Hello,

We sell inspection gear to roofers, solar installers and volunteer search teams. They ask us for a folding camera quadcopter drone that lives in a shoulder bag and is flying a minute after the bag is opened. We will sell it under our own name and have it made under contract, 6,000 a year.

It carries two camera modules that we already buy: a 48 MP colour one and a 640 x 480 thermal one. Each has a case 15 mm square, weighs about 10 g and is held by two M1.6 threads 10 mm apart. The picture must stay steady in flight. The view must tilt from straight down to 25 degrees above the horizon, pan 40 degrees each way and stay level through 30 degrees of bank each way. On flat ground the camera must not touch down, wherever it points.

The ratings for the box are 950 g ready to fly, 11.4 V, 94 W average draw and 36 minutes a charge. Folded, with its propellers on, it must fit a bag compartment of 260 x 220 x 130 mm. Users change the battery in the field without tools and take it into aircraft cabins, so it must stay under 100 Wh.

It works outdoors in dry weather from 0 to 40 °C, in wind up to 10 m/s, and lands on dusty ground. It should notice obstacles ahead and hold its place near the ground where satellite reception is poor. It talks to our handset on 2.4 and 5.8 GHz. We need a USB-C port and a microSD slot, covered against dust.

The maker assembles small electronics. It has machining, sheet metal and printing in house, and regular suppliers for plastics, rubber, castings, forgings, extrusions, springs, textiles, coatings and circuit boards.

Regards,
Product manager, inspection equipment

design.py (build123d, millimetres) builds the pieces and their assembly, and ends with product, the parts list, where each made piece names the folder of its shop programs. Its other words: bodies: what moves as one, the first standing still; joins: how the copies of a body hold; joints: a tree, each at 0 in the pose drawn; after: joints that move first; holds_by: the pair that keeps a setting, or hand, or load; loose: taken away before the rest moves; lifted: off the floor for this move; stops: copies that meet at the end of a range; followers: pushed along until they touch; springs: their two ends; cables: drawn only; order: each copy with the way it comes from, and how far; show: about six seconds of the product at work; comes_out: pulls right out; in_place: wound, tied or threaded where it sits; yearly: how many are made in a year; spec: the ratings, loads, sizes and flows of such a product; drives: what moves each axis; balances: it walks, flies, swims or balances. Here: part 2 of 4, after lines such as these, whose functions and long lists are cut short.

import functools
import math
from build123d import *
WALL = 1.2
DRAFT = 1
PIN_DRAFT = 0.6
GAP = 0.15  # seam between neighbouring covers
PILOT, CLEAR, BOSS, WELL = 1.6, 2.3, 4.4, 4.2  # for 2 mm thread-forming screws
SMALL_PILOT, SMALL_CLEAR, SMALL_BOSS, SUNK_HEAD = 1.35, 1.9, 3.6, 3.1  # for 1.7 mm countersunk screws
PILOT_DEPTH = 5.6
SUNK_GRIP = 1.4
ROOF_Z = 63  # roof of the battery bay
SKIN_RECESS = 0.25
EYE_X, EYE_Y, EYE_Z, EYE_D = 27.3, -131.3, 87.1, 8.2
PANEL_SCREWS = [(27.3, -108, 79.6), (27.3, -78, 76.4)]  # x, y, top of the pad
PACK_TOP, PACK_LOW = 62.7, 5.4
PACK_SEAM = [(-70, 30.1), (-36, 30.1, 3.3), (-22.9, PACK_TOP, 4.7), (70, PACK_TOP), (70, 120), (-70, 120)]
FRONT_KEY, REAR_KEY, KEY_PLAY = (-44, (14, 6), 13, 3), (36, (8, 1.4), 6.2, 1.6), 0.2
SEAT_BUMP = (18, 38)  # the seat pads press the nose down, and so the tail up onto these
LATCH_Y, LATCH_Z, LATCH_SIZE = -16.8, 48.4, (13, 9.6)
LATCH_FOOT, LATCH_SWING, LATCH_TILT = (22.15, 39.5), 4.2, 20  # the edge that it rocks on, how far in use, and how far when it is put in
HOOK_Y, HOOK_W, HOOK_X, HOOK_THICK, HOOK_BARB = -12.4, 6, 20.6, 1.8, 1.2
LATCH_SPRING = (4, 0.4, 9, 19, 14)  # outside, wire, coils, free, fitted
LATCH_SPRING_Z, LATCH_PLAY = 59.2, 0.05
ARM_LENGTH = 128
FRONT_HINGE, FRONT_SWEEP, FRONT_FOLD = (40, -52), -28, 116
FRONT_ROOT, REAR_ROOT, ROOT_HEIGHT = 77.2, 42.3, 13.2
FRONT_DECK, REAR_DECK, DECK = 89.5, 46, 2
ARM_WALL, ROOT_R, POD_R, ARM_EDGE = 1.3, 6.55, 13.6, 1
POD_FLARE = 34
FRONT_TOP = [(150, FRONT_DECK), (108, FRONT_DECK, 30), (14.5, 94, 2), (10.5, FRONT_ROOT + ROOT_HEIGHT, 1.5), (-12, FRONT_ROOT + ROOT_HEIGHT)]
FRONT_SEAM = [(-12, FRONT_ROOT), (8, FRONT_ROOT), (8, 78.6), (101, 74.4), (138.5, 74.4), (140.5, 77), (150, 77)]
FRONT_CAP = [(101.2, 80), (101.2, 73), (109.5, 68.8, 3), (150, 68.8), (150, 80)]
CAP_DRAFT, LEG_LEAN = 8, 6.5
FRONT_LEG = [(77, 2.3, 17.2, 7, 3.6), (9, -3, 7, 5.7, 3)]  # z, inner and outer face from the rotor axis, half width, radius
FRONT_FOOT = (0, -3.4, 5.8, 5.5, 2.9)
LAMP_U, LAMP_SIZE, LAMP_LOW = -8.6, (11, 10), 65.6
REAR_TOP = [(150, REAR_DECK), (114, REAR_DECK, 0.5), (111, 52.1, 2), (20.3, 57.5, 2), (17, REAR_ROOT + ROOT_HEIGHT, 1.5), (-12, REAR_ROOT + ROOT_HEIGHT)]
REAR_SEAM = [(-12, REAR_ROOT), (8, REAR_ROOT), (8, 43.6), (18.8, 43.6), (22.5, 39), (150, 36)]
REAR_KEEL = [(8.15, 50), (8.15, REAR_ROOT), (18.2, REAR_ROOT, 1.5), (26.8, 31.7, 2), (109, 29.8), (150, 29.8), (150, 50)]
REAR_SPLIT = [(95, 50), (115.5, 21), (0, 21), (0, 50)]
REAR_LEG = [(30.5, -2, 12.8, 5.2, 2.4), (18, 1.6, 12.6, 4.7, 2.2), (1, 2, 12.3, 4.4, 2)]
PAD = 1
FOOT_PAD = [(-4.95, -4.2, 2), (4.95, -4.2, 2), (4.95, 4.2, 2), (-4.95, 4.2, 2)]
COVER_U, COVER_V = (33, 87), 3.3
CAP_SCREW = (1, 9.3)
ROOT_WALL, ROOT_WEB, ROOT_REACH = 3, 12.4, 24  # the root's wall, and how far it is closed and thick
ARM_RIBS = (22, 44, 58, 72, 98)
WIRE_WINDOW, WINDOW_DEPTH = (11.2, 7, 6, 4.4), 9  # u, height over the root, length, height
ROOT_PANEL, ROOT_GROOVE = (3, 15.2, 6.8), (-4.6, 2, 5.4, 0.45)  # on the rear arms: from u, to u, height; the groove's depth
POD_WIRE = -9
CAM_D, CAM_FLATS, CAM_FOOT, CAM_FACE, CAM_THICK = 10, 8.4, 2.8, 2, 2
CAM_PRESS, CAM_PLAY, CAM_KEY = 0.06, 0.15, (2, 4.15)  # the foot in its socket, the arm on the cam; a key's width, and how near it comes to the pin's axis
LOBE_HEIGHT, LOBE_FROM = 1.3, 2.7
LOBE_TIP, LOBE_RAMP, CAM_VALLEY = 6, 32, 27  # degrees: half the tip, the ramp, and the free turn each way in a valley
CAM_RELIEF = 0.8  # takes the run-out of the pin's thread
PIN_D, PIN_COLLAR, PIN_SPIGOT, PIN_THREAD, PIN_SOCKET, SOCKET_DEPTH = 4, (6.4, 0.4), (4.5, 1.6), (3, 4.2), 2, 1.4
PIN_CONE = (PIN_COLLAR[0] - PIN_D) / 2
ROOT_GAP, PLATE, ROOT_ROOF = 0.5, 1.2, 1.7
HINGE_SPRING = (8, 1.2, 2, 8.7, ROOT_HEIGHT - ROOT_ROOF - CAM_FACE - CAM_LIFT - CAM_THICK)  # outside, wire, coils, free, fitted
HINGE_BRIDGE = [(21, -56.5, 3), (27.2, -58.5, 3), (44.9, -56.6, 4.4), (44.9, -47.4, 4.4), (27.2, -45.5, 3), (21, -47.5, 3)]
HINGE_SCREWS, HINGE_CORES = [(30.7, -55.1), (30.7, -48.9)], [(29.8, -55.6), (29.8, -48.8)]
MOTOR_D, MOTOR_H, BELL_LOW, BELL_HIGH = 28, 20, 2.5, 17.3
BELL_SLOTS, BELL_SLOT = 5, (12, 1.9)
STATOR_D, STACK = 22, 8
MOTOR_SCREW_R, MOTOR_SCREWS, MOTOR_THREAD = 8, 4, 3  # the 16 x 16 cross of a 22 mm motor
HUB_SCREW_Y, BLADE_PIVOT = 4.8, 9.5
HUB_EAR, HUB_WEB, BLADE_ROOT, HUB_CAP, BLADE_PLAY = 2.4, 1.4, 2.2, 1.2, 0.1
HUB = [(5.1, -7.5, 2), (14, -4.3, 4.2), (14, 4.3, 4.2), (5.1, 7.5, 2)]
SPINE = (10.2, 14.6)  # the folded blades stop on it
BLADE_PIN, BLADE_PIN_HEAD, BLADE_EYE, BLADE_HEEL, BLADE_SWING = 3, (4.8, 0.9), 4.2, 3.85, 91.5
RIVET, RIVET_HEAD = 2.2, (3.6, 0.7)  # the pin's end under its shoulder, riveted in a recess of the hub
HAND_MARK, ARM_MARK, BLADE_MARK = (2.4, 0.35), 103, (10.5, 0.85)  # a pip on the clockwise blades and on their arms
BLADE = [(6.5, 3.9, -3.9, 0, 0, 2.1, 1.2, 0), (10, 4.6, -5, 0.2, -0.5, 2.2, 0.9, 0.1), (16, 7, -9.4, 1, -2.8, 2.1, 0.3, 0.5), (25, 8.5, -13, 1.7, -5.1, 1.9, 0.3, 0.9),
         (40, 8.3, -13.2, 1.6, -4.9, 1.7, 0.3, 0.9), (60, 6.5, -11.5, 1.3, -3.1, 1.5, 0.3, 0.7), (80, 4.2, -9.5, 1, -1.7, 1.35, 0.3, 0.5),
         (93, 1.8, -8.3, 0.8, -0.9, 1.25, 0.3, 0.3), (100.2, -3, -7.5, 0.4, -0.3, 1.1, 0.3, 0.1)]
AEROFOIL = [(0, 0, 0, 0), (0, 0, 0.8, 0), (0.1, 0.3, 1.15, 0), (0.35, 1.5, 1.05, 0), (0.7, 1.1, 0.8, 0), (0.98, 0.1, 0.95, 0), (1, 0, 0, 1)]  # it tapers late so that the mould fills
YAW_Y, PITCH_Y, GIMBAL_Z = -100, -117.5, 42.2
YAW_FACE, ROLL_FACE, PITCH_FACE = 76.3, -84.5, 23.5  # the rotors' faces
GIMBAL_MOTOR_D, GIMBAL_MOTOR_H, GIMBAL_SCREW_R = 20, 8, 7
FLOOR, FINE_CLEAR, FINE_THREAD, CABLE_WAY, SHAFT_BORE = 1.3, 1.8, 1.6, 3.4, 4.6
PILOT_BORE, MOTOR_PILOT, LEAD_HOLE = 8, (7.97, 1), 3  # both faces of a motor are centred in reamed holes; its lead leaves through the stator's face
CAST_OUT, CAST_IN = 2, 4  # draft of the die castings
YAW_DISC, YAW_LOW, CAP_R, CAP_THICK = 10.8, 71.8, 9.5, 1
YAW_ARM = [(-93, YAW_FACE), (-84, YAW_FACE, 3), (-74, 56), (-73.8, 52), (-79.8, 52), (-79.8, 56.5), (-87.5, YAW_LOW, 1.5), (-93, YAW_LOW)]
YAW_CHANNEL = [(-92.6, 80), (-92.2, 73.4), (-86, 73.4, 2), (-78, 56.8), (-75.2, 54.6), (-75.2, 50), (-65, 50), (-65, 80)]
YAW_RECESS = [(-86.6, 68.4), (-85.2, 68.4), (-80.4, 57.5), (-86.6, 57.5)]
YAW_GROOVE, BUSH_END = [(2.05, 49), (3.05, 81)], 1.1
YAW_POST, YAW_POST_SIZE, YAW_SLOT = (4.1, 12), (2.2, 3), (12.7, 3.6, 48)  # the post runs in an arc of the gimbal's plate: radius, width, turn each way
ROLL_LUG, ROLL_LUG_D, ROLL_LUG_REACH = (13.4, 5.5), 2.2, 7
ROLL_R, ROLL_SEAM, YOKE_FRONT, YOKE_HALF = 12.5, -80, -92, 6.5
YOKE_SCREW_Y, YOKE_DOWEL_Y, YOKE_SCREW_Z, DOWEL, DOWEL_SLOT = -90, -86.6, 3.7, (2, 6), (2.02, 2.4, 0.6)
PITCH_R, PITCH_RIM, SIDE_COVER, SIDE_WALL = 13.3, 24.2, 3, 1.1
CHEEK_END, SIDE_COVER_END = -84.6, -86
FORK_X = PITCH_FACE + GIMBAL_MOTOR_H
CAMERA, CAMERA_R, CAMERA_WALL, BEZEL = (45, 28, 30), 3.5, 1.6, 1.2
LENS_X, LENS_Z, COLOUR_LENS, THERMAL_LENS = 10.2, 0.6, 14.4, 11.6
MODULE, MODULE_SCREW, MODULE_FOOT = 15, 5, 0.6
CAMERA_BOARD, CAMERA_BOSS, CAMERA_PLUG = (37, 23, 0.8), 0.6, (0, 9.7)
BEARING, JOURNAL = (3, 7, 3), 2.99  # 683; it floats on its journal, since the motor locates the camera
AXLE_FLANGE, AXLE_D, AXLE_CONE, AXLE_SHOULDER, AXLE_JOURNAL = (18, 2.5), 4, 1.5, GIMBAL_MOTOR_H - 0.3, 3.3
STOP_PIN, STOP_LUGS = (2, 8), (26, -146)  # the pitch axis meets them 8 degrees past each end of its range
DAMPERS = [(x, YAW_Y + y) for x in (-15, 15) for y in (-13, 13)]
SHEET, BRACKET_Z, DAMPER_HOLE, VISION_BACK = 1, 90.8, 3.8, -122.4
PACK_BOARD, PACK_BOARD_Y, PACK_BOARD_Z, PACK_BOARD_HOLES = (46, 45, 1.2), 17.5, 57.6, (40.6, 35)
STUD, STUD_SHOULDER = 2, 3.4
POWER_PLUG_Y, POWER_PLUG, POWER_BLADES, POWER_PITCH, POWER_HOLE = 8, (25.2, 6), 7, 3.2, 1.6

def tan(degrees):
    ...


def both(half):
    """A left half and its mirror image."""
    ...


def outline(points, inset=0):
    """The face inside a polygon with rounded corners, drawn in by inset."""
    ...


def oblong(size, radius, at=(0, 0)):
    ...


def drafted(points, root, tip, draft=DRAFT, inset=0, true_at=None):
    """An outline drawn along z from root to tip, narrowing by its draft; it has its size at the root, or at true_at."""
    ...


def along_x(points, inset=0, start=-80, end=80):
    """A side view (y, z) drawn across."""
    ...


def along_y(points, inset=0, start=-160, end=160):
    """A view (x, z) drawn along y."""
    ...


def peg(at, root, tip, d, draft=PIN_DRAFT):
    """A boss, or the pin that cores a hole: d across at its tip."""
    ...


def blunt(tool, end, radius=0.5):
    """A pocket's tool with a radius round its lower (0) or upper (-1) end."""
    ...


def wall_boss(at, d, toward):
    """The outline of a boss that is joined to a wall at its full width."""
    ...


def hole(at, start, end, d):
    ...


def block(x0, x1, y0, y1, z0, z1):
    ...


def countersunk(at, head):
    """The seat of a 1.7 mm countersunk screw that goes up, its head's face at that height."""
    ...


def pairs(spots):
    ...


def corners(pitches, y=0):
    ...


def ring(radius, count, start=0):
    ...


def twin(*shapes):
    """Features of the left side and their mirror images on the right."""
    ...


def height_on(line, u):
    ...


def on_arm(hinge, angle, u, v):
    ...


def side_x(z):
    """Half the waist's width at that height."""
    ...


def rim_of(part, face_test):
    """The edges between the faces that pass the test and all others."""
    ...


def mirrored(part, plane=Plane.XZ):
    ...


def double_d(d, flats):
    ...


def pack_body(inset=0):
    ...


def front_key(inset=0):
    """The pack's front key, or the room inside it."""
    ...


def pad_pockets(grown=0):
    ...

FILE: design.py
def make_battery_lid():
    under, seat, spots = PACK_TOP - WALL, PACK_BOARD_Z + PACK_BOARD[2], corners(PACK_BOARD_HOLES, PACK_BOARD_Y)
    with BuildPart() as lid:
        add(along_x(PACK_SEAM, -WALL).cut(along_x(PACK_SEAM)) & pack_body(WALL))
        # guides of the latches and their spring, and studs that locate the pack's board and hold it down
        add([drafted(oblong((40, 1.3), 0.3, (0, HOOK_Y + side * (HOOK_W / 2 + 0.9))), under + 0.5, under - 5, PIN_DRAFT) for side in (-1, 1)])
        add([peg(p, under + 0.5, seat, STUD_SHOULDER) for p in spots])
        add([stud for p in spots for stud in (peg(p, seat, PACK_BOARD_Z, STUD), peg(p, PACK_BOARD_Z, PACK_BOARD_Z - 0.8, STUD - 0.8, 26))])
        # the hollow front key, the rear key, and the seats of both ends
        add([*front_key(), *pad_pockets(WALL)])
        add([*front_key(WALL), *pad_pockets()], mode=Mode.SUBTRACT)
        y, size, height, lead = REAR_KEY
        point = both([(size[0] / 2 + lead, under), (size[0] / 2 + lead, PACK_TOP + height - 3 * lead), (size[0] / 2 - lead, PACK_TOP + height)])
        add(drafted(oblong(size, 0.4, (0, y)), under + 0.5, PACK_TOP + height + 1, PIN_DRAFT, 0, ROOF_Z) & along_y(point))
        add([peg(p, under + 0.5, ROOF_Z, 3, 20) for p in pairs([SEAT_BUMP])])
        # the hooks' windows; their inner edges stop the latches
        stop, barb = HOOK_X - HOOK_THICK - (PACK_TOP - LATCH_FOOT[1]) * tan(LATCH_SWING), HOOK_X + HOOK_BARB + 0.3
        with BuildSketch(Plane.XY.offset(under - 0.5)):
            with Locations(*pairs([((stop + barb) / 2, HOOK_Y)])):
                Rectangle(barb - stop, HOOK_W + 0.4)
            with Locations((0, POWER_PLUG_Y)):
                RectangleRounded(POWER_PLUG[0] + 0.6, POWER_PLUG[1] + 0.6, 0.6)
        extrude(amount=WALL + 1, mode=Mode.SUBTRACT)
    return lid.part


def make_latch_left():
    """A rocker with button and hook; the spring holds its plate against the inside of the case, and the pack's weight turns the hook in deeper."""
    inner = lambda z: side_x(z) - WALL
    back, low = LATCH_FOOT
    high, top, catch = LATCH_Z + LATCH_SIZE[1] / 2 + 1.8, PACK_TOP - WALL - LATCH_PLAY, ROOF_Z + WALL + LATCH_PLAY
    seat, front, stem = LATCH_SPRING[4] / 2, LATCH_Y - LATCH_SIZE[0] / 2, HOOK_X - HOOK_THICK
    with BuildPart() as latch:
        add(along_y([(back, low), (inner(low), low), (inner(high), high), (back, high)], 0, front, HOOK_Y + HOOK_W / 2))
        add(drafted([(back, HOOK_Y - HOOK_W / 2), (back + 0.2, HOOK_Y - HOOK_W / 2 - 11), (back - 1, HOOK_Y - HOOK_W / 2 - 11), (back - 1, HOOK_Y - HOOK_W / 2)], low - 1, high + 1, 0), mode=Mode.SUBTRACT)
        add(along_y([(back, high - 2), (inner(high - 2), high - 2), (inner(top - 0.2), top - 0.2), (back + 0.7, top), (HOOK_X, top), (HOOK_X, catch), (HOOK_X + HOOK_BARB, catch), (HOOK_X + HOOK_BARB, catch + 0.4),
                     (HOOK_X - 0.8, catch + 3.6), (stem, catch + 3.6), (stem, top), (seat, top), (seat, LATCH_SPRING_Z - 2.3), (seat + 1.6, LATCH_SPRING_Z - 2.3),
                     (seat + 1.6, top - 2), (back - 0.6, top - 2, 1), (back - 0.6, high + 1.5)], 0, HOOK_Y - HOOK_W / 2, HOOK_Y + HOOK_W / 2))
        add(Plane((seat + 1, HOOK_Y, LATCH_SPRING_Z), z_dir=(-1, 0, 0)) * peg((0, 0), 0, 2.6, 2.7, 3))
        with BuildSketch(Plane.YZ.offset(back + 0.5)):
            with Locations((LATCH_Y, LATCH_Z)):
                RectangleRounded(*LATCH_SIZE, 1)
        extrude(amount=2.45)
        face = back + 2.95
        add(drafted([(face - 0.9, front - 0.1), (face + 0.1, front + 9, 12), (face - 0.8, front + 13.1), (face + 2, front + 13.1), (face + 2, front - 0.1)], low, high, 0), mode=Mode.SUBTRACT)
    return latch.part


def make_latch_right():
    return mirrored(make_latch_left(), Plane.YZ)


# ---------------------------------------------------------------- arms

MOTOR_HOLES = ring(MOTOR_SCREW_R, MOTOR_SCREWS, 45)


def arm_plan(start=-ROOT_R):
    """Root, beam and motor pod from above."""
    pod = ARM_LENGTH - POD_R * tan(POD_FLARE / 2)
    half = [(start, ROOT_R, ROOT_R if start < 0 else 2.8), (pod - (POD_R - ROOT_R) / tan(POD_FLARE), ROOT_R, 5), (pod, POD_R, POD_R), (ARM_LENGTH + POD_R, POD_R, POD_R)]
    return [*half, *((p[0], -p[1], *p[2:]) for p in reversed(half))]


def above(seam, drop=0):
    return along_y([*seam, (seam[-1][0], 140), (seam[0][0], 140)], -drop)


def leg_section(row, inset=0):
    z, inner, outer, half, radius = row
    return Pos(ARM_LENGTH, 0, z) * outline(oblong((outer - inner, 2 * half), radius, ((inner + outer) / 2, 0)), inset).outer_wire()


def leg_body(rows, inset=0):
    return Solid.make_loft([leg_section(row, inset) for row in rows], ruled=True)


def leg_row(rows, z):
    """The leg's section at that height."""
    share = (z - rows[0][0]) / (rows[1][0] - rows[0][0])
    return tuple(a + (b - a) * share for a, b in zip(*rows[:2]))


def arm_body(top, low, inset=0):
    """The arm above its lowest seam, or the channel inside it."""
    with BuildPart() as body:
        add(drafted(arm_plan(5.2 if inset else -ROOT_R), low - 3, 100, DRAFT, inset, low) & along_y([*top, (top[-1][0], 0), (top[0][0], 0)], inset))
        if not inset:
            fillet(rim_of(body.part, lambda f: f.normal_at().Z > 0.2), ARM_EDGE)
    return body.part


def leg_rib(inset=0):
    """The front leg's head, on the tip of the pod."""
    z, inner, outer, half, radius = FRONT_LEG[0]
    return drafted(oblong((outer - 4, 2 * half), radius, (ARM_LENGTH + (outer + 4) / 2, 0)), 70, 95, DRAFT, inset, z) & along_y([(100, 0), (152, 0), (152, 78), (141.4, 88.6), (100, 88.6)], inset)


def cover_screws():
    return [(COVER_U[0], COVER_V), (COVER_U[1], COVER_V), (COVER_U[1], -COVER_V)]


def cap_screws():
    return [(ARM_LENGTH + CAP_SCREW[0], side * CAP_SCREW[1]) for side in (1, -1)]


def wire_window(root, fold_side, reach=ROOT_R + 1):
    """Leads from the channel's end out through the side that folds against the body."""
    u, z, *size = WIRE_WINDOW
    return Plane((u, 0, root + z), x_dir=(1, 0, 0), z_dir=(0, fold_side, 0)) * drafted(oblong(size, 1.8), reach, ROOT_R - WINDOW_DEPTH, DRAFT, 0, ROOT_R - ROOT_WALL)


def arm(top, seam, root, deck, cap_floor, fold_side, rib=False):
    """A ribbed channel, open below, with the detent's barrel at its root and the motor's deck at its tip."""
    low = min(p[1] for p in seam)
    with BuildPart() as shell:
        add(arm_body(top, low))
        if rib:
            add(leg_rib())
            add(leg_rib(ARM_WALL) & block(0, 200, -20, 20, 0, deck - DECK - 1), mode=Mode.SUBTRACT)
        add(arm_body(top, low, ARM_WALL).cut(hole((ARM_LENGTH, 0), deck - DECK, 120, 2 * POD_R)), mode=Mode.SUBTRACT)
        inside = arm_body(top, low, ARM_WALL / 2)
        add([drafted(oblong((0.9, 14), 0.3, (u, 0)), 100, height_on(top, u) - 4.5, PIN_DRAFT, 0, height_on(top, u) - 4.5) & inside for u in ARM_RIBS])
        add([drafted(wall_boss(p, d, (p[0], math.copysign(POD_R, p[1]))), 100, low - 1, PIN_DRAFT, 0, low) & inside
             for spots, d in ((cover_screws(), SMALL_BOSS - 0.2), (cap_screws(), SMALL_BOSS + 0.2)) for p in spots])
        # walls and roof are thicker where the stops and the wire window load them
        half = [(ROOT_WEB, ROOT_R - ROOT_WALL, 2.5), (ROOT_REACH, ROOT_R - ROOT_WALL), (ROOT_REACH + 14, ROOT_R), (ROOT_REACH + 16, ROOT_R)]
        way = drafted([*half, *((p[0], -p[1], *p[2:]) for p in reversed(half))], low - 1, 100, PIN_DRAFT, 0, low)
        roof = [(u, height_on(top, u) - thick) for u, thick in ((ROOT_WEB - 1, ROOT_WALL), (ROOT_REACH, ROOT_WALL), (ROOT_REACH + 16, ARM_WALL / 2))]
        add((block(4, ROOT_REACH + 14, -9, 9, low - 1, 99) & inside).cut(way & along_y([*roof, (roof[-1][0], 0), (roof[0][0], 0)])))
        add(above(seam), mode=Mode.INTERSECT)
        add([peg(p, height_on(seam, p[0]) + 1, cap_floor, SMALL_BOSS - 0.2) for p in cap_screws()])
        add([hole(p, cap_floor - 1, cap_floor + PILOT_DEPTH, SMALL_PILOT) for p in cap_screws()], mode=Mode.SUBTRACT)
        add([hole(p, low - 2, height_on(seam, p[0]) + PILOT_DEPTH, SMALL_PILOT) for p in cover_screws()], mode=Mode.SUBTRACT)
        # barrel: it runs on the fixed cam, two keys guide the sliding cam, and the spring seats its roof on the pin's cone
        roof, (width, reach) = root + ROOT_HEIGHT - ROOT_ROOF, CAM_KEY
        keys = twin(drafted(oblong((3, width), 0, (reach + 1.5, 0)), roof + 1, root + CAM_FACE + 0.1, PIN_DRAFT, 0, root + CAM_FACE + CAM_THICK))
        add([hole((0, 0), root - 1, root + CAM_FACE, CAM_D + CAM_PLAY), peg((0, 0), root + CAM_FACE, roof, CAM_D - 0.05).cut(*keys), hole((0, 0), root, 100, PIN_D + 0.2)], mode=Mode.SUBTRACT)
        add(peg((0, 0), root + ROOT_HEIGHT + ROOT_GAP - PIN_COLLAR[1], root + ROOT_HEIGHT + ROOT_GAP - PIN_COLLAR[1] - PIN_CONE, PIN_D, 45), mode=Mode.SUBTRACT)
        add(wire_window(root, fold_side), mode=Mode.SUBTRACT)
        # motor seat: four M3 on a 16 x 16 cross, the shaft's end and the leads
        with BuildSketch(Plane((ARM_LENGTH, 0, deck + 0.5))):
            Circle(3)
            with Locations(*MOTOR_HOLES):
                Circle(MOTOR_THREAD / 2 + 0.15)
            with Locations((POD_WIRE, 0)):
                RectangleRounded(6, 4.4, 1.8)
        extrude(amount=-DECK - 1, mode=Mode.SUBTRACT)
    return shell.part


def marked(part, u, z):
    """With the pip that pairs the clockwise blades with their motors."""
    with BuildPart() as piece:
        add([part, peg((u, 0), z - HAND_MARK[1], z + HAND_MARK[1], HAND_MARK[0], 20)])
    return piece.part


def root_relief(row, reach=ROOT_R + 1):
    """The room of the sunk panel or the groove on a rear arm's root, drawn out to the side."""
    start, end, height = row[:3]
    side = Plane((0, 0, REAR_ROOT + WIRE_WINDOW[1]), x_dir=(1, 0, 0), z_dir=(0, -1, 0))
    if row is ROOT_PANEL:
        return side * drafted(oblong((end - start, height), 1, ((start + end) / 2, 0)), reach, ROOT_R - 0.2 - SKIN_RECESS, DRAFT, 0, ROOT_R)
    return (side * drafted(oblong((end - start, height), 2.4, ((start + end) / 2, 0)), reach, 0, DRAFT, 0, ROOT_R)).cut(hole((0, 0), 0, 99, 2 * (ROOT_R - 0.2 - row[3])))


@functools.cache
def front_arm():
    return arm(FRONT_TOP, FRONT_SEAM, FRONT_ROOT, FRONT_DECK, FRONT_CAP[2][1] + SUNK_GRIP, 1, rib=True)


@functools.cache
def rear_arm():
    with BuildPart() as shell:
        add(arm(REAR_TOP, REAR_SEAM, REAR_ROOT, REAR_DECK, REAR_KEEL[4][1] + SUNK_GRIP, -1))
        add([root_relief(ROOT_PANEL), root_relief(ROOT_GROOVE)], mode=Mode.SUBTRACT)
    return shell.part


def make_front_arm_left():
    return marked(front_arm(), ARM_MARK, height_on(FRONT_TOP, ARM_MARK))


def make_front_arm_right():
    return mirrored(front_arm())


def make_rear_arm_left():
    return rear_arm()


def make_rear_arm_right():
    return marked(mirrored(rear_arm()), ARM_MARK, height_on(REAR_TOP, ARM_MARK))


@functools.cache
def make_front_arm_cover_left():
    (u0, z0), (u1, z1) = FRONT_SEAM[2:4]
    half = ROOT_R - 0.05
    with BuildPart() as cover:
        add(along_y([(u0 + GAP, z0), (u1, z1), (u1, z1 - SUNK_GRIP), (u0 + GAP, z0 - SUNK_GRIP)], 0, -half, half))
        fillet(cover.edges().filter_by(lambda e: e.length > 50).sort_by(Axis.Z)[:2], 0.8)
        # rails that centre it in the channel
        for side in (1, -1):
            rail = [(u, height_on(FRONT_SEAM, u) + rise) for u, rise in ((38, -0.5), (82, -0.5), (82, 1.2), (38, 1.2))]
            add(along_y(rail, 0, side * (half - ARM_WALL - 1.1), side * (half - ARM_WALL - 0.15)))
        add([countersunk(p, height_on(FRONT_SEAM, p[0]) - SUNK_GRIP + 0.05) for p in cover_screws()], mode=Mode.SUBTRACT)
    return cover.part


def make_front_arm_cover_right():
    return mirrored(make_front_arm_cover_left())


def front_cap(inset=0):
    with BuildPart() as cap:
        add(drafted(arm_plan(), 78, 66, CAP_DRAFT, inset, FRONT_SEAM[3][1]) & along_y([(FRONT_CAP[0][0] - 3 * inset, 80), (FRONT_CAP[1][0] - 3 * inset, FRONT_CAP[1][1] + 1.5 * inset), *FRONT_CAP[2:]], inset))
    return cap.part


def make_front_leg():
    """The pod's cap and the long leg, which is hollow for the antenna."""
    floor = FRONT_CAP[2][1]
    with BuildPart() as leg:
        add([front_cap(), leg_body([leg_row(FRONT_LEG, 79), FRONT_LEG[1]])])
        add([front_cap(SUNK_GRIP) & block(105, 200, -20, 20, 0, 90), leg_body([leg_row(FRONT_LEG, 81), leg_row(FRONT_LEG, 7)], WALL), above(FRONT_SEAM)], mode=Mode.SUBTRACT)
        add([countersunk(p, floor) & block(0, 200, -20, 20, floor - 0.01, 90) for p in cap_screws()], mode=Mode.SUBTRACT)
        add(drafted(oblong(LAMP_SIZE, 2.5, (ARM_LENGTH + LAMP_U, 0)), floor + 2, floor - 1, CAP_DRAFT, -0.1, floor), mode=Mode.SUBTRACT)
    return leg.part


def make_front_foot():
    """Its spigot widens with the leg's bore, and so holds like a barb."""
    spigot = leg_row(FRONT_LEG, FRONT_LEG[1][0] + 5)
    with BuildPart() as foot:
        add(leg_body([FRONT_LEG[1], FRONT_FOOT]))
        fillet(foot.faces().sort_by(Axis.Z)[0].edges(), 0.9)
        add(leg_body([spigot, leg_row(FRONT_LEG, FRONT_LEG[1][0] - 1)], WALL - 0.1))
        add(leg_body([leg_row(FRONT_LEG, 16), leg_row(FRONT_LEG, 2.4)], 2.6), mode=Mode.SUBTRACT)
    return foot.part


def make_lamp_lens():
    floor = FRONT_CAP[2][1]
    shape = oblong(LAMP_SIZE, 2.5)
    with BuildPart() as lens:
        add(drafted(shape, floor + SUNK_GRIP, LAMP_LOW, CAP_DRAFT, 0, floor))
        fillet(lens.faces().sort_by(Axis.Z)[0].edges(), 1.4)
        add(drafted(shape, floor + SUNK_GRIP, floor + SUNK_GRIP + 1, 0, -0.9))
        add(drafted(shape, floor + 3, LAMP_LOW + 1.1, CAP_DRAFT, 1.1, floor), mode=Mode.SUBTRACT)
    return lens.part


def rear_keel(inset=0):
    """What lies under the rear arm's seam: its cover and the pod's cap."""
    with BuildPart() as body:
        add(drafted(arm_plan(), 48, 26, DRAFT, inset, 39) & along_y(REAR_KEEL, inset))
        if inset:
            add(block(-20, REAR_SEAM[4][0], -20, 20, 0, 60), mode=Mode.SUBTRACT)
        else:
            fillet([e for e in rim_of(body.part, lambda f: f.normal_at().Z < -0.2) if e.center().X > 9], 0.7)
    return body.part


@functools.cache
def make_rear_arm_cover_left():
    with BuildPart() as cover:
        add(rear_keel() & along_y(REAR_SPLIT, GAP))
        add(rear_keel(SUNK_GRIP), mode=Mode.SUBTRACT)
        add([peg(p, 28, 42, 5) & rear_keel(SUNK_GRIP / 2) for p in cover_screws()])
        add([above(REAR_SEAM), *(block(0, REAR_KEEL[2][0] - 1, side * (ROOT_R - 0.25), side * 9, 30, 50) for side in (1, -1))], mode=Mode.SUBTRACT)
        add([countersunk(p, height_on(REAR_SEAM, p[0]) - SUNK_GRIP) for p in cover_screws()], mode=Mode.SUBTRACT)
    return cover.part


def make_rear_arm_cover_right():
    return mirrored(make_rear_arm_cover_left())


def make_rear_leg():
    floor = REAR_KEEL[4][1]
    with BuildPart() as leg:
        add(rear_keel().cut(along_y(REAR_SPLIT, -GAP)))
        add(leg_body(REAR_LEG))
        add([rear_keel(SUNK_GRIP), above(REAR_SEAM)], mode=Mode.SUBTRACT)
        add(leg_body([leg_row(REAR_LEG, 32), REAR_LEG[1], leg_row(REAR_LEG[1:], PAD + 1.6)], WALL), mode=Mode.SUBTRACT)
        add([countersunk(p, floor) & block(0, 200, -20, 20, floor - 0.01, 90) for p in cap_screws()], mode=Mode.SUBTRACT)
    return leg.part


def make_foot_pad():
    with BuildPart() as pad:
        extrude(outline(FOOT_PAD), PAD, dir=(0, 0, 1))
    return pad.part


def lobes(tip, inner, base_z):
    """Two opposite lobes with helical flanks, pointing down from base_z; tip is half the angle of their ends."""
    def sector(share):
        half = tip + share * LOBE_RAMP
        return Wire.make_polygon([(*on_arm((0, 0), 90 + side * half, r, 0), base_z - (1 - share) * LOBE_HEIGHT) for side, r in ((1, 1), (1, CAM_D), (0, CAM_D), (-1, CAM_D), (-1, 1))])

    lobe = Solid.make_loft([sector(share) for share in (0, 0.3, 0.6, 0.9, 1.2)]).cut(hole((0, 0), -9, 9, 2 * inner))
    return [lobe, Rot(0, 0, 180) * lobe]


def make_fixed_cam():
    with BuildPart() as cam:
        with BuildSketch(Plane.XY.offset(-CAM_FOOT)):
            add(double_d(CAM_D, CAM_FLATS))
        extrude(amount=CAM_FOOT)
        chamfer(cam.faces().sort_by(Axis.Z)[0].edges(), 0.3)
        add(hole((0, 0), 0, CAM_FACE, CAM_D))
        add(lobes(LOBE_TIP + CAM_VALLEY, LOBE_FROM - 0.3, CAM_FACE), mode=Mode.SUBTRACT)
        add([hole((0, 0), -CAM_FOOT, CAM_FACE, PIN_THREAD[0]), hole((0, 0), CAM_FACE - CAM_RELIEF, CAM_FACE, PIN_THREAD[0] + 0.1)], mode=Mode.SUBTRACT)
    return cam.part


def make_sliding_cam():
    """Two notches ride on the barrel's keys."""
    width, reach = CAM_KEY
    with BuildPart() as cam:
        add(hole((0, 0), -LOBE_HEIGHT, CAM_THICK, CAM_D - 0.2))
        chamfer(cam.faces().sort_by(Axis.Z)[-1].edges(), 0.3)
        add(block(-9, 9, -9, 9, -2, 0).cut(*lobes(LOBE_TIP, LOBE_FROM, 0)), mode=Mode.SUBTRACT)
        add([hole((0, 0), -2, 4, PIN_D + 0.2), *twin(drafted(oblong((3, width + 0.2), 0, (reach + 1.35, 0)), -2, 4, 0))], mode=Mode.SUBTRACT)
    return cam.part


PIN_SHANK = ROOT_HEIGHT + ROOT_GAP - CAM_FACE


def make_hinge_pin():
    """Screwed down on the fixed cam, it holds arm, spring and cams together as one unit; its spigot stands in the bridge or the seat."""
    collar, land, spigot, top = PIN_COLLAR[0] / 2, PIN_COLLAR[1], PIN_SPIGOT[0] / 2, PIN_SPIGOT[1]
    with BuildPart() as pin:
        with BuildSketch(Plane.XZ):
            add(outline([(0, top), (spigot - 0.3, top), (spigot, top - 0.4), (spigot, 0), (collar, 0), (collar, -land), (PIN_D / 2, -land - PIN_CONE),
                         (PIN_D / 2, 0.3 - PIN_SHANK), (PIN_D / 2 - 0.15, -PIN_SHANK), (PIN_THREAD[0] / 2, -PIN_SHANK),
                         (PIN_THREAD[0] / 2, 0.3 - PIN_SHANK - PIN_THREAD[1]), (PIN_THREAD[0] / 2 - 0.3, -PIN_SHANK - PIN_THREAD[1]), (0, -PIN_SHANK - PIN_THREAD[1])]))
        revolve(axis=Axis.Z)
        with BuildSketch(Plane.XY.offset(top)):
            RegularPolygon(PIN_SOCKET / 2, 6, major_radius=False)
        extrude(amount=-SOCKET_DEPTH, mode=Mode.SUBTRACT)
    return pin.part


def make_hinge_bridge():
    """Ties the tops of both front pins across the body, so that the arms' lift meets in it."""
    with BuildPart() as bridge:
        with BuildSketch():
            add(outline(both(HINGE_BRIDGE)))
            with Locations(*pairs([FRONT_HINGE])):
                Circle(PIN_SPIGOT[0] / 2 + 0.05, mode=Mode.SUBTRACT)
            with Locations(*pairs(HINGE_SCREWS)):
                Circle(CLEAR / 2, mode=Mode.SUBTRACT)
        extrude(amount=PLATE, dir=(0, 0, 1))
    return bridge.part


def tube(outside, bore, length):
    with BuildPart() as part:
        with BuildSketch():
            Circle(outside / 2)
            Circle(bore / 2, mode=Mode.SUBTRACT)
        extrude(amount=length)
    return part.part


def make_hinge_spring():
    return tube(HINGE_SPRING[0], HINGE_SPRING[0] - 2 * HINGE_SPRING[1], HINGE_SPRING[4])


def make_latch_spring():
    return tube(LATCH_SPRING[0], LATCH_SPRING[0] - 2 * LATCH_SPRING[1], LATCH_SPRING[4])


# ---------------------------------------------------------------- rotors

HUB_HEIGHT = HUB_EAR + BLADE_ROOT + 2 * BLADE_PLAY


def make_propeller_hub():
    with BuildPart() as hub:
        add(drafted(both(HUB), 0, HUB_EAR, 0))
        add(block(-SPINE[0] / 2 - 0.1, SPINE[0] / 2 + 0.1, -9, 9, HUB_WEB, 6), mode=Mode.SUBTRACT)
        add([hole((0, y), -1, 6, CLEAR) for y in (-HUB_SCREW_Y, HUB_SCREW_Y)], mode=Mode.SUBTRACT)
        add([hole((0, 0), -1, 6, 3.1), *(c for p in pairs([(BLADE_PIVOT, 0)]) for c in (hole(p, -1, 6, RIVET + 0.04), hole(p, -1, RIVET_HEAD[1] + 0.1, RIVET_HEAD[0] + 0.6)))], mode=Mode.SUBTRACT)
    return hub.part


def make_hub_cap():
    """The hub's screws clamp its spine, and so carry the blades' lift."""
    with BuildPart() as cap:
        add(drafted(both(HUB), 0, HUB_CAP, 0))
        fillet(cap.faces().sort_by(Axis.Z)[-1].edges(), 0.5)
        add(drafted(oblong(SPINE, 0.6), 0, HUB_WEB - HUB_HEIGHT, PIN_DRAFT))
        add([c for y in (-HUB_SCREW_Y, HUB_SCREW_Y) for c in (hole((0, y), -6, 3, CLEAR), peg((0, y), 3, HUB_EAR - HUB_HEIGHT, WELL))], mode=Mode.SUBTRACT)
        add([peg((0, 0), -6, 0, 3.2), *(hole(p, -1, 3, BLADE_PIN + 0.1) for p in pairs([(BLADE_PIVOT, 0)]))], mode=Mode.SUBTRACT)
    return cap.part


def blade_pin(riveted):
    """Its shoulder stands on the hub and keeps the blade free."""
    (head, height), shoulder, floor = BLADE_PIN_HEAD, HUB_EAR - HUB_HEIGHT - HUB_CAP, RIVET_HEAD[1] + 0.1 - HUB_HEIGHT - HUB_CAP
    tip = floor - RIVET_HEAD[1] * (1 if riveted else (RIVET_HEAD[0] / RIVET) ** 2)
    end = [(RIVET / 2, floor), (RIVET_HEAD[0] / 2, floor), (RIVET_HEAD[0] / 2, tip, 0.3)] if riveted else [(RIVET / 2, tip, 0.3)]
    with BuildPart() as pin:
        with BuildSketch(Plane.XZ):
            add(outline([(0, height), (head / 2, height, 0.3), (head / 2, 0), (BLADE_PIN / 2, 0), (BLADE_PIN / 2, shoulder), (RIVET / 2, shoulder), *end, (0, tip)]))
        revolve(axis=Axis.Z)
    return pin.part


def make_blade_pin():
    return blade_pin(riveted=True)


def blade_skin(row, side):
    """A section's upper (1) or lower (-1) skin, or its camber line (0)."""
    x, lead, trail, z_lead, z_trail, thick, land, camber = row
    return Edge.make_bezier(*((x, lead + c * (trail - lead), z_lead + c * (z_trail - z_lead) + arch * camber + side * (full * thick + end * land) / 2) for c, arch, full, end in AEROFOIL))


def aerofoil(row):
    upper, lower = blade_skin(row, 1), blade_skin(row, -1)
    return Wire([upper, Edge.make_line(upper @ 1, lower @ 1), lower])

@functools.cache
def make_blade_ccw():
    with BuildPart() as blade:
        add(drafted([(-BLADE_EYE, -BLADE_EYE, BLADE_EYE), (8, -BLADE_EYE), (8, BLADE_EYE), (-BLADE_EYE, BLADE_EYE, BLADE_EYE)], -BLADE_ROOT / 2, BLADE_ROOT / 2, 0))
        add(Solid.make_loft([aerofoil(row) for row in BLADE]))
        add([hole((0, 0), -3, 3, BLADE_PIN + 0.2), block(-BLADE_HEEL, -6, -6, 6, -3, 3)], mode=Mode.SUBTRACT)  # pivot, and a flat for the gate
    return blade.part


def make_blade_cw():
    return marked(mirrored(make_blade_ccw()), *BLADE_MARK)


def make_motor_base():
    with BuildPart() as base:
        add(hole((0, 0), 0, BELL_LOW - 0.3, MOTOR_D - 1))
        with BuildSketch(Plane.XY.offset(1)):
            with PolarLocations(MOTOR_D / 2, 12, 15):
                Rectangle(7, 3.6)  # cooling gaps
        extrude(amount=2, mode=Mode.SUBTRACT)
        add([hole((0, 0), 0, 15, 9.4), *(hole(p, 0, 3.5, MOTOR_THREAD + 2) for p in MOTOR_HOLES)])
        add([hole((0, 0), -1, 16, 8), *(hole(p, -1, 4, MOTOR_THREAD) for p in MOTOR_HOLES), hole((POD_WIRE, 0), -1, 3, 4.4)], mode=Mode.SUBTRACT)
    return base.part


def make_motor_stator():
    """Twelve wound teeth."""
    middle = 9.2
    with BuildPart() as stator:
        add(hole((0, 0), middle - STACK / 2, middle + STACK / 2, STATOR_D))
        add(hole((0, 0), middle - STACK / 2 - 1.5, middle + STACK / 2 + 1.5, STATOR_D - 2))
        with BuildSketch():
            Circle(4.7)
            with PolarLocations(9.2, 12):
                Rectangle(6, 0.9)
        extrude(amount=MOTOR_H, mode=Mode.SUBTRACT)
    return stator.part


def make_motor_bearing():
    return tube(8, 3.04, 4)


def make_motor_bell():
    """Steel band with fourteen magnets, spoked top and shaft."""
    r = MOTOR_D / 2
    with BuildPart() as bell:
        with BuildSketch(Plane.XZ):
            add(outline([(r - 1.1, BELL_LOW), (r, BELL_LOW), (r, BELL_HIGH - 0.5), (r - 0.4, BELL_HIGH - 0.5), (r - 0.4, BELL_HIGH), (r, BELL_HIGH), (r - 0.3, BELL_HIGH + 1.2), (r - 1.5, BELL_HIGH + 1.8), (8, MOTOR_H - 0.8), (8, MOTOR_H),
                         (1.5, MOTOR_H), (1.5, MOTOR_H + 2), (0, MOTOR_H + 2), (0, -0.8), (2.4, -0.8), (2.4, -0.1), (1.5, -0.1), (1.5, 15.1), (2.4, 15.1), (2.4, 16.8), (7, 16.8), (8, 17.6), (r - 1.1, 17.6)]))
        revolve(axis=Axis.Z)
        with BuildSketch(Plane.XY.offset(5)):
            with PolarLocations(r - 1.9, 14):
                Rectangle(1.7, 4)
        extrude(amount=STACK + 0.6)
        with BuildSketch(Plane.XY.offset(16)):
            with PolarLocations(10.3, 6):
                RectangleRounded(3.4, 6, 1.4)
            with Locations((0, HUB_SCREW_Y), (0, -HUB_SCREW_Y)):
                Circle(1)
        extrude(amount=5, mode=Mode.SUBTRACT)
        with BuildSketch(Plane.XY.offset(BELL_HIGH - 0.5)):
            with PolarLocations(r, BELL_SLOTS):
                Rectangle(5.4, BELL_SLOT[0])
        extrude(amount=-BELL_SLOT[1], mode=Mode.SUBTRACT)
    return bell.part


# ---------------------------------------------------------------- gimbal and camera

YAW_SCREWS = ring(GIMBAL_SCREW_R, 3, -90)  # none stands in the leads' way
PITCH_SCREWS = ring(GIMBAL_SCREW_R, 3, 180)
ROLL_BACK = ROLL_FACE + GIMBAL_MOTOR_H


def roll_plane(y):
    """Square to the roll axis, looking forward; its second axis points up."""
    return Plane((0, y, GIMBAL_Z), x_dir=(1, 0, 0), z_dir=(0, -1, 0))


def drilled(casting, holes):
    """holes: (plane on the face that the drill meets, places, diameter, depth)."""
    with BuildPart() as part:
        add(casting)
        for plane, spots, d, depth in holes:
            with BuildSketch(plane):
                with Locations(*spots):
                    Circle(d / 2)
            extrude(amount=-depth, mode=Mode.SUBTRACT)
    return part.part


ROLL_CAP_Y = ROLL_BACK + YAW_FACE - YAW_LOW
YAW_ARM_FACES = [Plane((0, YAW_Y, YAW_FACE)), roll_plane(ROLL_BACK)]
YAW_ARM_HOLES = [*((plane, YAW_SCREWS, FINE_CLEAR, FLOOR + 0.3) for plane in YAW_ARM_FACES), (YAW_ARM_FACES[1], [(0, GIMBAL_SCREW_R)], LEAD_HOLE, FLOOR + 0.3)]
YAW_ARM_BORES = [(plane, [(0, 0)], PILOT_BORE, FLOOR + 1) for plane in YAW_ARM_FACES]


def yaw_arm_casting():
    cap_seat = YAW_FACE - FLOOR - YAW_LOW
    with BuildPart() as arm:
        add(peg((0, YAW_Y), YAW_LOW, YAW_FACE, 2 * YAW_DISC - 0.3, 3))
        add(along_x(YAW_ARM) & along_y(both([(6.2, 50), (5.2, 78)])))
        housing = [(0, ROLL_SEAM + 0.2), (ROLL_R, ROLL_SEAM + 0.2), (ROLL_R, ROLL_BACK + 0.6, 2), (YAW_DISC, ROLL_CAP_Y), (0, ROLL_CAP_Y)]
        add(Pos(0, 0, GIMBAL_Z) * Solid.revolve(outline(housing), 360, Axis.Y))
        add(roll_plane(0) * blunt(peg((0, 0), -ROLL_SEAM + 1, -ROLL_BACK, GIMBAL_MOTOR_D + 1.1, CAST_IN + 1), 0), mode=Mode.SUBTRACT)
        for plane in (Plane((0, YAW_Y, YAW_LOW)), roll_plane(ROLL_CAP_Y)):
            add([plane * blunt(peg((0, 0), -1, cap_seat, 2 * CAP_R - 0.9, 7), -1, 0.45), plane * peg((0, 0), -1, CAP_THICK, 2 * CAP_R + 0.3, 7)], mode=Mode.SUBTRACT)
        add(along_x(YAW_CHANNEL) & along_y(both(YAW_GROOVE)), mode=Mode.SUBTRACT)
        add(along_x(YAW_RECESS) & along_y(both([(3.9, 56), (3.3, 70)])), mode=Mode.SUBTRACT)
        add(drafted(oblong(YAW_POST_SIZE, 1, (YAW_POST[0], YAW_Y + YAW_POST[1])), YAW_FACE - 0.5, YAW_FACE + GIMBAL_MOTOR_H + SHEET + 0.3, CAST_OUT))
    return arm.part


def make_yaw_arm():
    return drilled(yaw_arm_casting(), YAW_ARM_HOLES + YAW_ARM_BORES)


def yoke_outline(inset=0, reach=FORK_X + 3):
    with BuildSketch(mode=Mode.PRIVATE) as sketch:
        Circle(ROLL_R - inset)
        Rectangle(2 * reach, 2 * (YOKE_HALF - inset))
        fillet([v for v in sketch.vertices() if abs(v.X) < ROLL_R], 2)
    return sketch.face()


YOKE_HOLES = [(Plane.XY.offset(FLOOR), YAW_SCREWS, FINE_CLEAR, FLOOR + 0.3)]
YOKE_ENDS = [Plane((side * FORK_X, 0, 0), x_dir=(0, 1, 0), z_dir=(side, 0, 0)) for side in (1, -1)]
YOKE_THREADS = [(end.shift_origin(end.origin + (0, 0, ROLL_FACE - YOKE_SCREW_Y)), pairs([(YOKE_SCREW_Z, 0)]), FINE_THREAD, 7) for end in YOKE_ENDS]
YOKE_BORES = [(Plane.XY.offset(FLOOR), [(0, 0)], PILOT_BORE, FLOOR + 1),
              *((end.shift_origin(end.origin + (0, 0, ROLL_FACE - YOKE_DOWEL_Y)), pairs([(YOKE_SCREW_Z, 0)]), DOWEL[0] - 0.02, 7) for end in YOKE_ENDS)]


def roll_yoke_casting():
    """Built along the roll axis: z points forward from the rotor's face."""
    depth = ROLL_FACE - YOKE_FRONT
    with BuildPart() as yoke:
        extrude(yoke_outline(), depth, taper=CAST_OUT)
        add(peg((0, 0), 0, ROLL_FACE - ROLL_SEAM + 0.2, 2 * ROLL_R - 0.4, 2.6))
        # lugs that stop on the yaw arm's neck
        add(twin(drafted(wall_boss(ROLL_LUG, ROLL_LUG_D + 0.6, (0.8 * ROLL_LUG[0], 0.8 * ROLL_LUG[1])), 0, ROLL_FACE - ROLL_SEAM + 0.5, CAST_OUT), peg(ROLL_LUG, -2, -ROLL_LUG_REACH, ROLL_LUG_D - 0.2, CAST_OUT)))
        add(block(-FORK_X, FORK_X, -20, 20, -20, 20), mode=Mode.INTERSECT)
        add(blunt(extrude(Pos(0, 0, depth) * yoke_outline(1.5, FORK_X - 6.2), FLOOR - depth, taper=CAST_IN, mode=Mode.PRIVATE), 0), mode=Mode.SUBTRACT)
        add(blunt(peg((0, 0), -6, 0, GIMBAL_MOTOR_D + 1.1, CAST_IN + 1), -1), mode=Mode.SUBTRACT)
        add(drafted(oblong((2 * FORK_X + 8, CABLE_WAY + 0.2), 0.8), depth + 0.5, 2.6, CAST_IN, 0, depth), mode=Mode.SUBTRACT)  # the leads' way through the ends
    return yoke.part


def make_roll_yoke():
    return drilled(roll_yoke_casting(), YOKE_HOLES + YOKE_THREADS + YOKE_BORES)


def keyhole(end, inset=0):
    """A fork's cheek from the side: x runs aft from the pitch axis."""
    length = end - PITCH_Y
    with BuildSketch(mode=Mode.PRIVATE) as sketch:
        Circle(PITCH_R - inset)
        add(outline([(0, -YOKE_HALF - 0.9), (length, -YOKE_HALF, 2), (length, YOKE_HALF, 2), (0, YOKE_HALF + 0.9)], inset))
        fillet([v for v in sketch.vertices() if 5 < v.X < PITCH_R], 1.5)
    return sketch.face()


CHEEK_SCREWS, CHEEK_DOWELS = ([(y - PITCH_Y, side * YOKE_SCREW_Z) for side in (1, -1)] for y in (YOKE_SCREW_Y, YOKE_DOWEL_Y))
CHEEK_PEGS = [(17, 3.2), (17, -3.2)]
# screws, pegs and the slot's pilot, the motor's lead, and the end of the stop pin, which clocks the axle
CHEEK_HOLES = [(Plane.XY.offset(FLOOR), spots, d, FLOOR + 0.3) for spots, d in ((PITCH_SCREWS + CHEEK_SCREWS + CHEEK_PEGS + CHEEK_DOWELS[1:], FINE_CLEAR), ([(GIMBAL_SCREW_R, 0)], LEAD_HOLE), ([(0, -GIMBAL_SCREW_R)], STOP_PIN[0] + 0.2))]
CHEEK_BORES = [(Plane.XY.offset(FLOOR), spots, d, FLOOR + 1) for spots, d in (([(0, 0)], PILOT_BORE), (CHEEK_DOWELS[:1], DOWEL_SLOT[0]))]


def pitch_arm_casting():
    """Built along the pitch axis: z points outward from the stator's face. One casting serves both sides."""
    with BuildPart() as arm:
        extrude(keyhole(CHEEK_END), FLOOR, dir=(0, 0, 1))
        add(peg((0, 0), 0, PITCH_RIM - FORK_X, 2 * PITCH_R - 0.8, CAST_OUT))
        add([drafted([(9, side * 5.3), (YOKE_FRONT - PITCH_Y - 0.3, side * 4.9), (YOKE_FRONT - PITCH_Y - 0.3, side * 6.6), (9, side * 7)], 0, -3, 4) for side in (1, -1)])
        add(blunt(peg((0, 0), -9, 0, GIMBAL_MOTOR_D + 1.2, CAST_IN), -1), mode=Mode.SUBTRACT)
        add(drafted(oblong((5.4, CABLE_WAY), 1.5, (YOKE_SCREW_Y - PITCH_Y, 0)), FLOOR + 0.2, -0.2, CAST_IN, 0, 0), mode=Mode.SUBTRACT)
    return arm.part


def make_pitch_arm():
    """One dowel locates the cheek; the other stands in a slot and only clocks it."""
    with BuildPart() as arm:
        add(drilled(pitch_arm_casting(), CHEEK_HOLES + CHEEK_BORES))
        with BuildSketch():
            with Locations(CHEEK_DOWELS[1]):
                RectangleRounded(*DOWEL_SLOT)
        extrude(amount=FLOOR, mode=Mode.SUBTRACT)
    return arm.part


def make_side_cover():
    with BuildPart() as cover:
        extrude(keyhole(SIDE_COVER_END), SIDE_COVER, dir=(0, 0, 1))
        fillet(cover.faces().sort_by(Axis.Z)[-1].edges(), 0.5)
        extrude(keyhole(SIDE_COVER_END, SIDE_WALL), SIDE_COVER - SIDE_WALL, dir=(0, 0, 1), mode=Mode.SUBTRACT)
        add([hole(p, SIDE_COVER - 0.5, -1.2, FINE_CLEAR - 0.1) for p in CHEEK_PEGS])
    return cover.part


def make_motor_cap():
    with BuildPart() as cap:
        Cylinder(CAP_R, CAP_THICK, align=(Align.CENTER, Align.CENTER, Align.MIN))
        chamfer(cap.edges().group_by(Axis.Z)[0], 0.25)
    return cap.part


def make_pitch_axle():
    """Stands on the right cheek where the motor stands on the left; z points to the camera."""
    rim, thick, journal, end = AXLE_FLANGE[0] / 2, AXLE_FLANGE[1], JOURNAL / 2, AXLE_SHOULDER + AXLE_JOURNAL
    pilot, back = MOTOR_PILOT[0] / 2, -MOTOR_PILOT[1]
    with BuildPart() as axle:
        with BuildSketch(Plane.XZ):
            add(outline([(0, back), (pilot - 0.3, back), (pilot, back + 0.3), (pilot, 0), (rim - 0.3, 0), (rim, 0.3), (rim, thick - 0.3), (rim - 0.3, thick), (AXLE_D / 2 + AXLE_CONE, thick), (AXLE_D / 2, thick + AXLE_CONE), (AXLE_D / 2, AXLE_SHOULDER),
                         (journal, AXLE_SHOULDER), (journal, end - 0.3), (journal - 0.3, end), (0, end)]))
        revolve(axis=Axis.Z)
        add([*(hole(p, -1, 3, FINE_THREAD) for p in PITCH_SCREWS), hole((0, GIMBAL_SCREW_R), -1, 3, STOP_PIN[0] - 0.02)], mode=Mode.SUBTRACT)
    return axle.part


def dowel_pin(d, length):
    with BuildPart() as pin:
        Cylinder(d / 2, length, align=(Align.CENTER, Align.CENTER, Align.MIN))
        chamfer(pin.edges().filter_by(GeomType.CIRCLE), 0.2)
    return pin.part


def make_stop_pin():
    return dowel_pin(*STOP_PIN)


def make_dowel():
    return dowel_pin(*DOWEL)


def make_cable_bush():
    """Lines a motor's hollow shaft; the camera's slim plug passes through it."""
    return tube(SHAFT_BORE + 0.04, SHAFT_BORE - 0.6, GIMBAL_MOTOR_H + 2 * BUSH_END)


def make_bearing_inner():
    return tube(4.3, BEARING[0], BEARING[2])


def make_bearing_outer():
    return tube(BEARING[1], 4.4, BEARING[2])


CAMERA_FRONT, CAMERA_BACK = CAMERA[1] / 2, CAMERA_WALL - CAMERA[1] / 2
MODULE_SCREWS = [(x, LENS_Z + y) for x in (LENS_X, -LENS_X) for y in (MODULE_SCREW, -MODULE_SCREW)]


def camera_inside(z):
    """Half the width inside the camera's shell."""
    return CAMERA[0] / 2 - CAMERA_WALL - (CAMERA_FRONT - z) * tan(CAST_OUT)


LEFT_PAD, RIGHT_PAD = (Plane((side * PITCH_FACE, 0, 0), x_dir=(0, 0, -1), z_dir=(side, 0, 0)) for side in (1, -1))
# the motor's screws, the driver's way to them, and the modules' screws; the seats of bearing and motor
CAMERA_HOLES = [(LEFT_PAD, PITCH_SCREWS, FINE_CLEAR, 4), (RIGHT_PAD, PITCH_SCREWS, 3.8, 4),
                (Plane((0, 0, -CAMERA_FRONT), x_dir=(-1, 0, 0), z_dir=(0, 0, -1)), MODULE_SCREWS, FINE_CLEAR, CAMERA_WALL + CAMERA_BOSS + 0.3)]
CAMERA_BORES = [(RIGHT_PAD, [(0, 0)], BEARING[1] + 0.02, 4), (LEFT_PAD, [(0, 0)], PILOT_BORE, 4)]
MODULE_SEAT = CAMERA_BACK + CAMERA_BOSS + CAMERA_BOARD[2]


def camera_shell_casting():
    """Built along the line of sight: z points forward from the pitch axis, y up."""
    section = oblong((CAMERA[0], CAMERA[2]), CAMERA_R)
    with BuildPart() as shell:
        add(drafted(section, CAMERA_FRONT, -CAMERA_FRONT, 1.3))
        fillet(shell.faces().sort_by(Axis.Z)[0].edges(), 2)
        with BuildSketch(Plane.YZ.offset(CAMERA[0] / 2 - 1), Plane.YZ.offset(-PITCH_FACE)):
            Circle(GIMBAL_MOTOR_D / 2)
        extrude(amount=PITCH_FACE - CAMERA[0] / 2 + 1)
        add([RIGHT_PAD * peg(on_arm((0, 0), angle, GIMBAL_SCREW_R, 0), -0.5, 4, STOP_PIN[0], 5) for angle in STOP_LUGS])
        add([blunt(drafted(section, CAMERA_FRONT, CAMERA_BACK, CAST_OUT, CAMERA_WALL), 0, 0.8), drafted(section, CAMERA_FRONT, CAMERA_FRONT - 1.3, 5, BEZEL)], mode=Mode.SUBTRACT)
        add([peg(p, CAMERA_BACK - 0.5, CAMERA_BACK + CAMERA_BOSS, SMALL_BOSS, 10) for p in MODULE_SCREWS])  # seats of the camera's board
    return shell.part


def make_camera_shell():
    return drilled(camera_shell_casting(), CAMERA_HOLES + CAMERA_BORES)


def make_camera_face():
    with BuildPart() as face:
        with BuildSketch():
            RectangleRounded(CAMERA[0] - 2 * BEZEL - 0.3, CAMERA[2] - 2 * BEZEL - 0.3, CAMERA_R - BEZEL - 0.1)
        extrude(amount=1.2)
        for x, d in ((LENS_X, COLOUR_LENS), (-LENS_X, THERMAL_LENS)):
            add(peg((x, LENS_Z), 1.2, 0, d, 15), mode=Mode.SUBTRACT)
    return face.part


def camera_module(lens):
    """Sensor case on two tapped feet, between which it plugs into the camera's board, and the lens barrel."""
    reach, feet = CAMERA_FRONT - MODULE_SEAT, [(0, y) for y in (MODULE_SCREW, -MODULE_SCREW)]
    with BuildPart() as module:
        add([drafted(oblong((MODULE, MODULE), 1.5), MODULE_FOOT, 12, 0), *(hole(p, 0, 1, SMALL_BOSS) for p in feet)])
        add(hole((0, 0), 12, reach - 0.6, lens - 0.2))
        add([hole((0, 0), reach - 2.6, reach, lens - 2.4), *(hole(p, 0, 4, FINE_THREAD) for p in feet)], mode=Mode.SUBTRACT)
    return module.part


def make_camera_board():
    """Carries the gimbal's own inertial sensor, and joins both modules to the camera's lead."""
    with BuildPart() as bare:
        add(board(CAMERA_BOARD))
        add([hole(p, -1, 2, FINE_CLEAR) for p in MODULE_SCREWS], mode=Mode.SUBTRACT)
    return bare.part


def lens_glass(d, height):
    with BuildPart() as glass:
        with BuildSketch(Plane.XZ):
            with BuildLine():
                Polyline((d / 2, 0.6 * height), (d / 2, 0), (0, 0), (0, height))
                TangentArc((0, height), (d / 2, 0.6 * height), tangent=(1, 0))
            make_face()
        revolve(axis=Axis.Z)
    return glass.part


def make_colour_camera():
    return camera_module(COLOUR_LENS)


def make_thermal_camera():
    return camera_module(THERMAL_LENS)


def make_colour_lens():
    return lens_glass(COLOUR_LENS - 2.4, 2)


def make_thermal_lens():
    return lens_glass(THERMAL_LENS - 2.4, 2)


def make_gimbal_stator():
    """Base with its angle sensor, bearing tube and nine wound teeth."""
    with BuildPart() as stator:
        add(hole((0, 0), -MOTOR_PILOT[1], 0, MOTOR_PILOT[0]))
        chamfer(stator.faces().sort_by(Axis.Z)[0].edges(), 0.3)
        add([hole((0, 0), 0, 2.2, GIMBAL_MOTOR_D), hole((0, 0), 0, 5.6, 8.6), hole((0, 0), 2.5, 5.5, 16.4)])
        with BuildSketch(Plane.XY.offset(2.4)):
            with PolarLocations(7, 9):
                Rectangle(4.4, 0.8)
        extrude(amount=4, mode=Mode.SUBTRACT)
        add([hole((0, 0), -2, 6, SHAFT_BORE + 1.06), hole((-GIMBAL_SCREW_R, 0), 0, 1.2, 2), *(hole(p, 0, 2.2, FINE_THREAD) for p in ring(GIMBAL_SCREW_R, 3))], mode=Mode.SUBTRACT)
    return stator.part


def make_gimbal_rotor():
    """Magnet cup on a hollow shaft."""
    with BuildPart() as rotor:
        add(hole((0, 0), GIMBAL_MOTOR_H, GIMBAL_MOTOR_H + MOTOR_PILOT[1], MOTOR_PILOT[0]))
        chamfer(rotor.faces().sort_by(Axis.Z)[-1].edges(), 0.3)
        add(hole((0, 0), 2.4, GIMBAL_MOTOR_H, GIMBAL_MOTOR_D))
        add(hole((0, 0), 2, 5.7, 16.8), mode=Mode.SUBTRACT)
        add(hole((0, 0), 0.2, 6, SHAFT_BORE + 1))
        add([hole((0, 0), 0, 10, SHAFT_BORE), *(hole(p, 5.7, 9, FINE_THREAD) for p in ring(GIMBAL_SCREW_R, 3))], mode=Mode.SUBTRACT)
    return rotor.part


GIMBAL_PLATE = oblong((39, 35), 4.5)


def yaw_slot():
    """The outline of the arc in which the yaw arm's post runs."""
    radius, width, turn = YAW_SLOT
    middle, half = math.degrees(math.atan2(YAW_POST[1], YAW_POST[0])), turn + math.degrees(YAW_POST_SIZE[0] / 2 / radius)

    def flank(r, sense):
        bend = r / math.cos(math.radians(half / 4))
        ends = [(*on_arm((0, 0), middle + side * sense * half, r, 0), 0.6) for side in (-1, 1)]
        return [ends[0], *((*on_arm((0, 0), middle + sense * half * share, bend, 0), r - 3) for share in (-0.75, -0.25, 0.25, 0.75)), ends[1]]

    return [*flank(radius + width / 2, 1), *flank(radius - width / 2, -1)]


def make_gimbal_plate():
    with BuildPart() as plate:
        with BuildSketch():
            add(outline(GIMBAL_PLATE))
            add(outline(yaw_slot()), mode=Mode.SUBTRACT)
            Circle(PILOT_BORE / 2, mode=Mode.SUBTRACT)
            with Locations((0, GIMBAL_SCREW_R)):
                Circle(LEAD_HOLE / 2, mode=Mode.SUBTRACT)
            with Locations(*YAW_SCREWS):
                Circle(FINE_CLEAR / 2, mode=Mode.SUBTRACT)
            with Locations(*[(x, y - YAW_Y) for x, y in DAMPERS]):
                Circle(DAMPER_HOLE / 2, mode=Mode.SUBTRACT)
        extrude(amount=SHEET, dir=(0, 0, 1))
    return plate.part


DAMPER_GAP = BRACKET_Z - YAW_FACE - GIMBAL_MOTOR_H - SHEET


def make_damper():
    neck, top = DAMPER_HOLE / 2, DAMPER_GAP
    half = [(0.8, -SHEET - 1), (2.2, -SHEET - 1), (2.7, -SHEET), (neck, -SHEET), (neck, 0), (2.9, 0), (3.9, top / 2, 3)]
    with BuildPart() as damper:
        with BuildSketch(Plane.XZ):
            add(outline([*half, *((p[0], top - p[1]) for p in reversed(half[:-1]))]))
        revolve(axis=Axis.Z)
    return damper.part


BRACKET = [(31, VISION_BACK + 2 * SHEET), (30.6, -104, 2), (22, -100, 2), (22, -86, 2), (30.6, -82, 2), (30.6, -74.5, 2), (22, -74.5, 2), (17, -79.5, 2)]
BRACKET_WINDOW, BRACKET_FLANGE = oblong((19, 30), 4, (0, YAW_Y)), (22.5, 31, 83)


def make_nose_bracket():
    """Carries the vision cameras on two tabs, and the gimbal's dampers."""
    x0, x1, low = BRACKET_FLANGE
    top = BRACKET_Z + SHEET
    with BuildPart() as bracket:
        with BuildSketch(Plane.XY.offset(BRACKET_Z)):
            add(outline(both(BRACKET)))
            add(outline(BRACKET_WINDOW), mode=Mode.SUBTRACT)
            with Locations(*DAMPERS):
                Circle(DAMPER_HOLE / 2, mode=Mode.SUBTRACT)
            with Locations(*[p[:2] for p in pairs(PANEL_SCREWS)]):
                Circle(CLEAR / 2, mode=Mode.SUBTRACT)
        extrude(amount=SHEET, dir=(0, 0, 1))
        tab = [(VISION_BACK, low), (VISION_BACK + SHEET, low), (VISION_BACK + SHEET, BRACKET_Z, SHEET), (VISION_BACK + 2 * SHEET, BRACKET_Z), (VISION_BACK + 2 * SHEET, top), (VISION_BACK, top, 2 * SHEET)]
        add(twin(along_x(tab, 0, x0, x1)))
    return bracket.part


VISION_LENGTH = VISION_BACK - EYE_Y


def make_vision_camera():
    with BuildPart() as module:
        add([drafted(oblong((6.4, 6.4), 1.4), 0, 3.5, 0), hole((0, 0), 3.5, VISION_LENGTH - 2, 6), hole((0, 0), VISION_LENGTH - 2, VISION_LENGTH + 0.2, EYE_D - 0.2)])
        add(hole((0, 0), VISION_LENGTH - 1, VISION_LENGTH + 1, 4.6), mode=Mode.SUBTRACT)
    return module.part


def make_vision_lens():
    return lens_glass(4.6, 1.2)
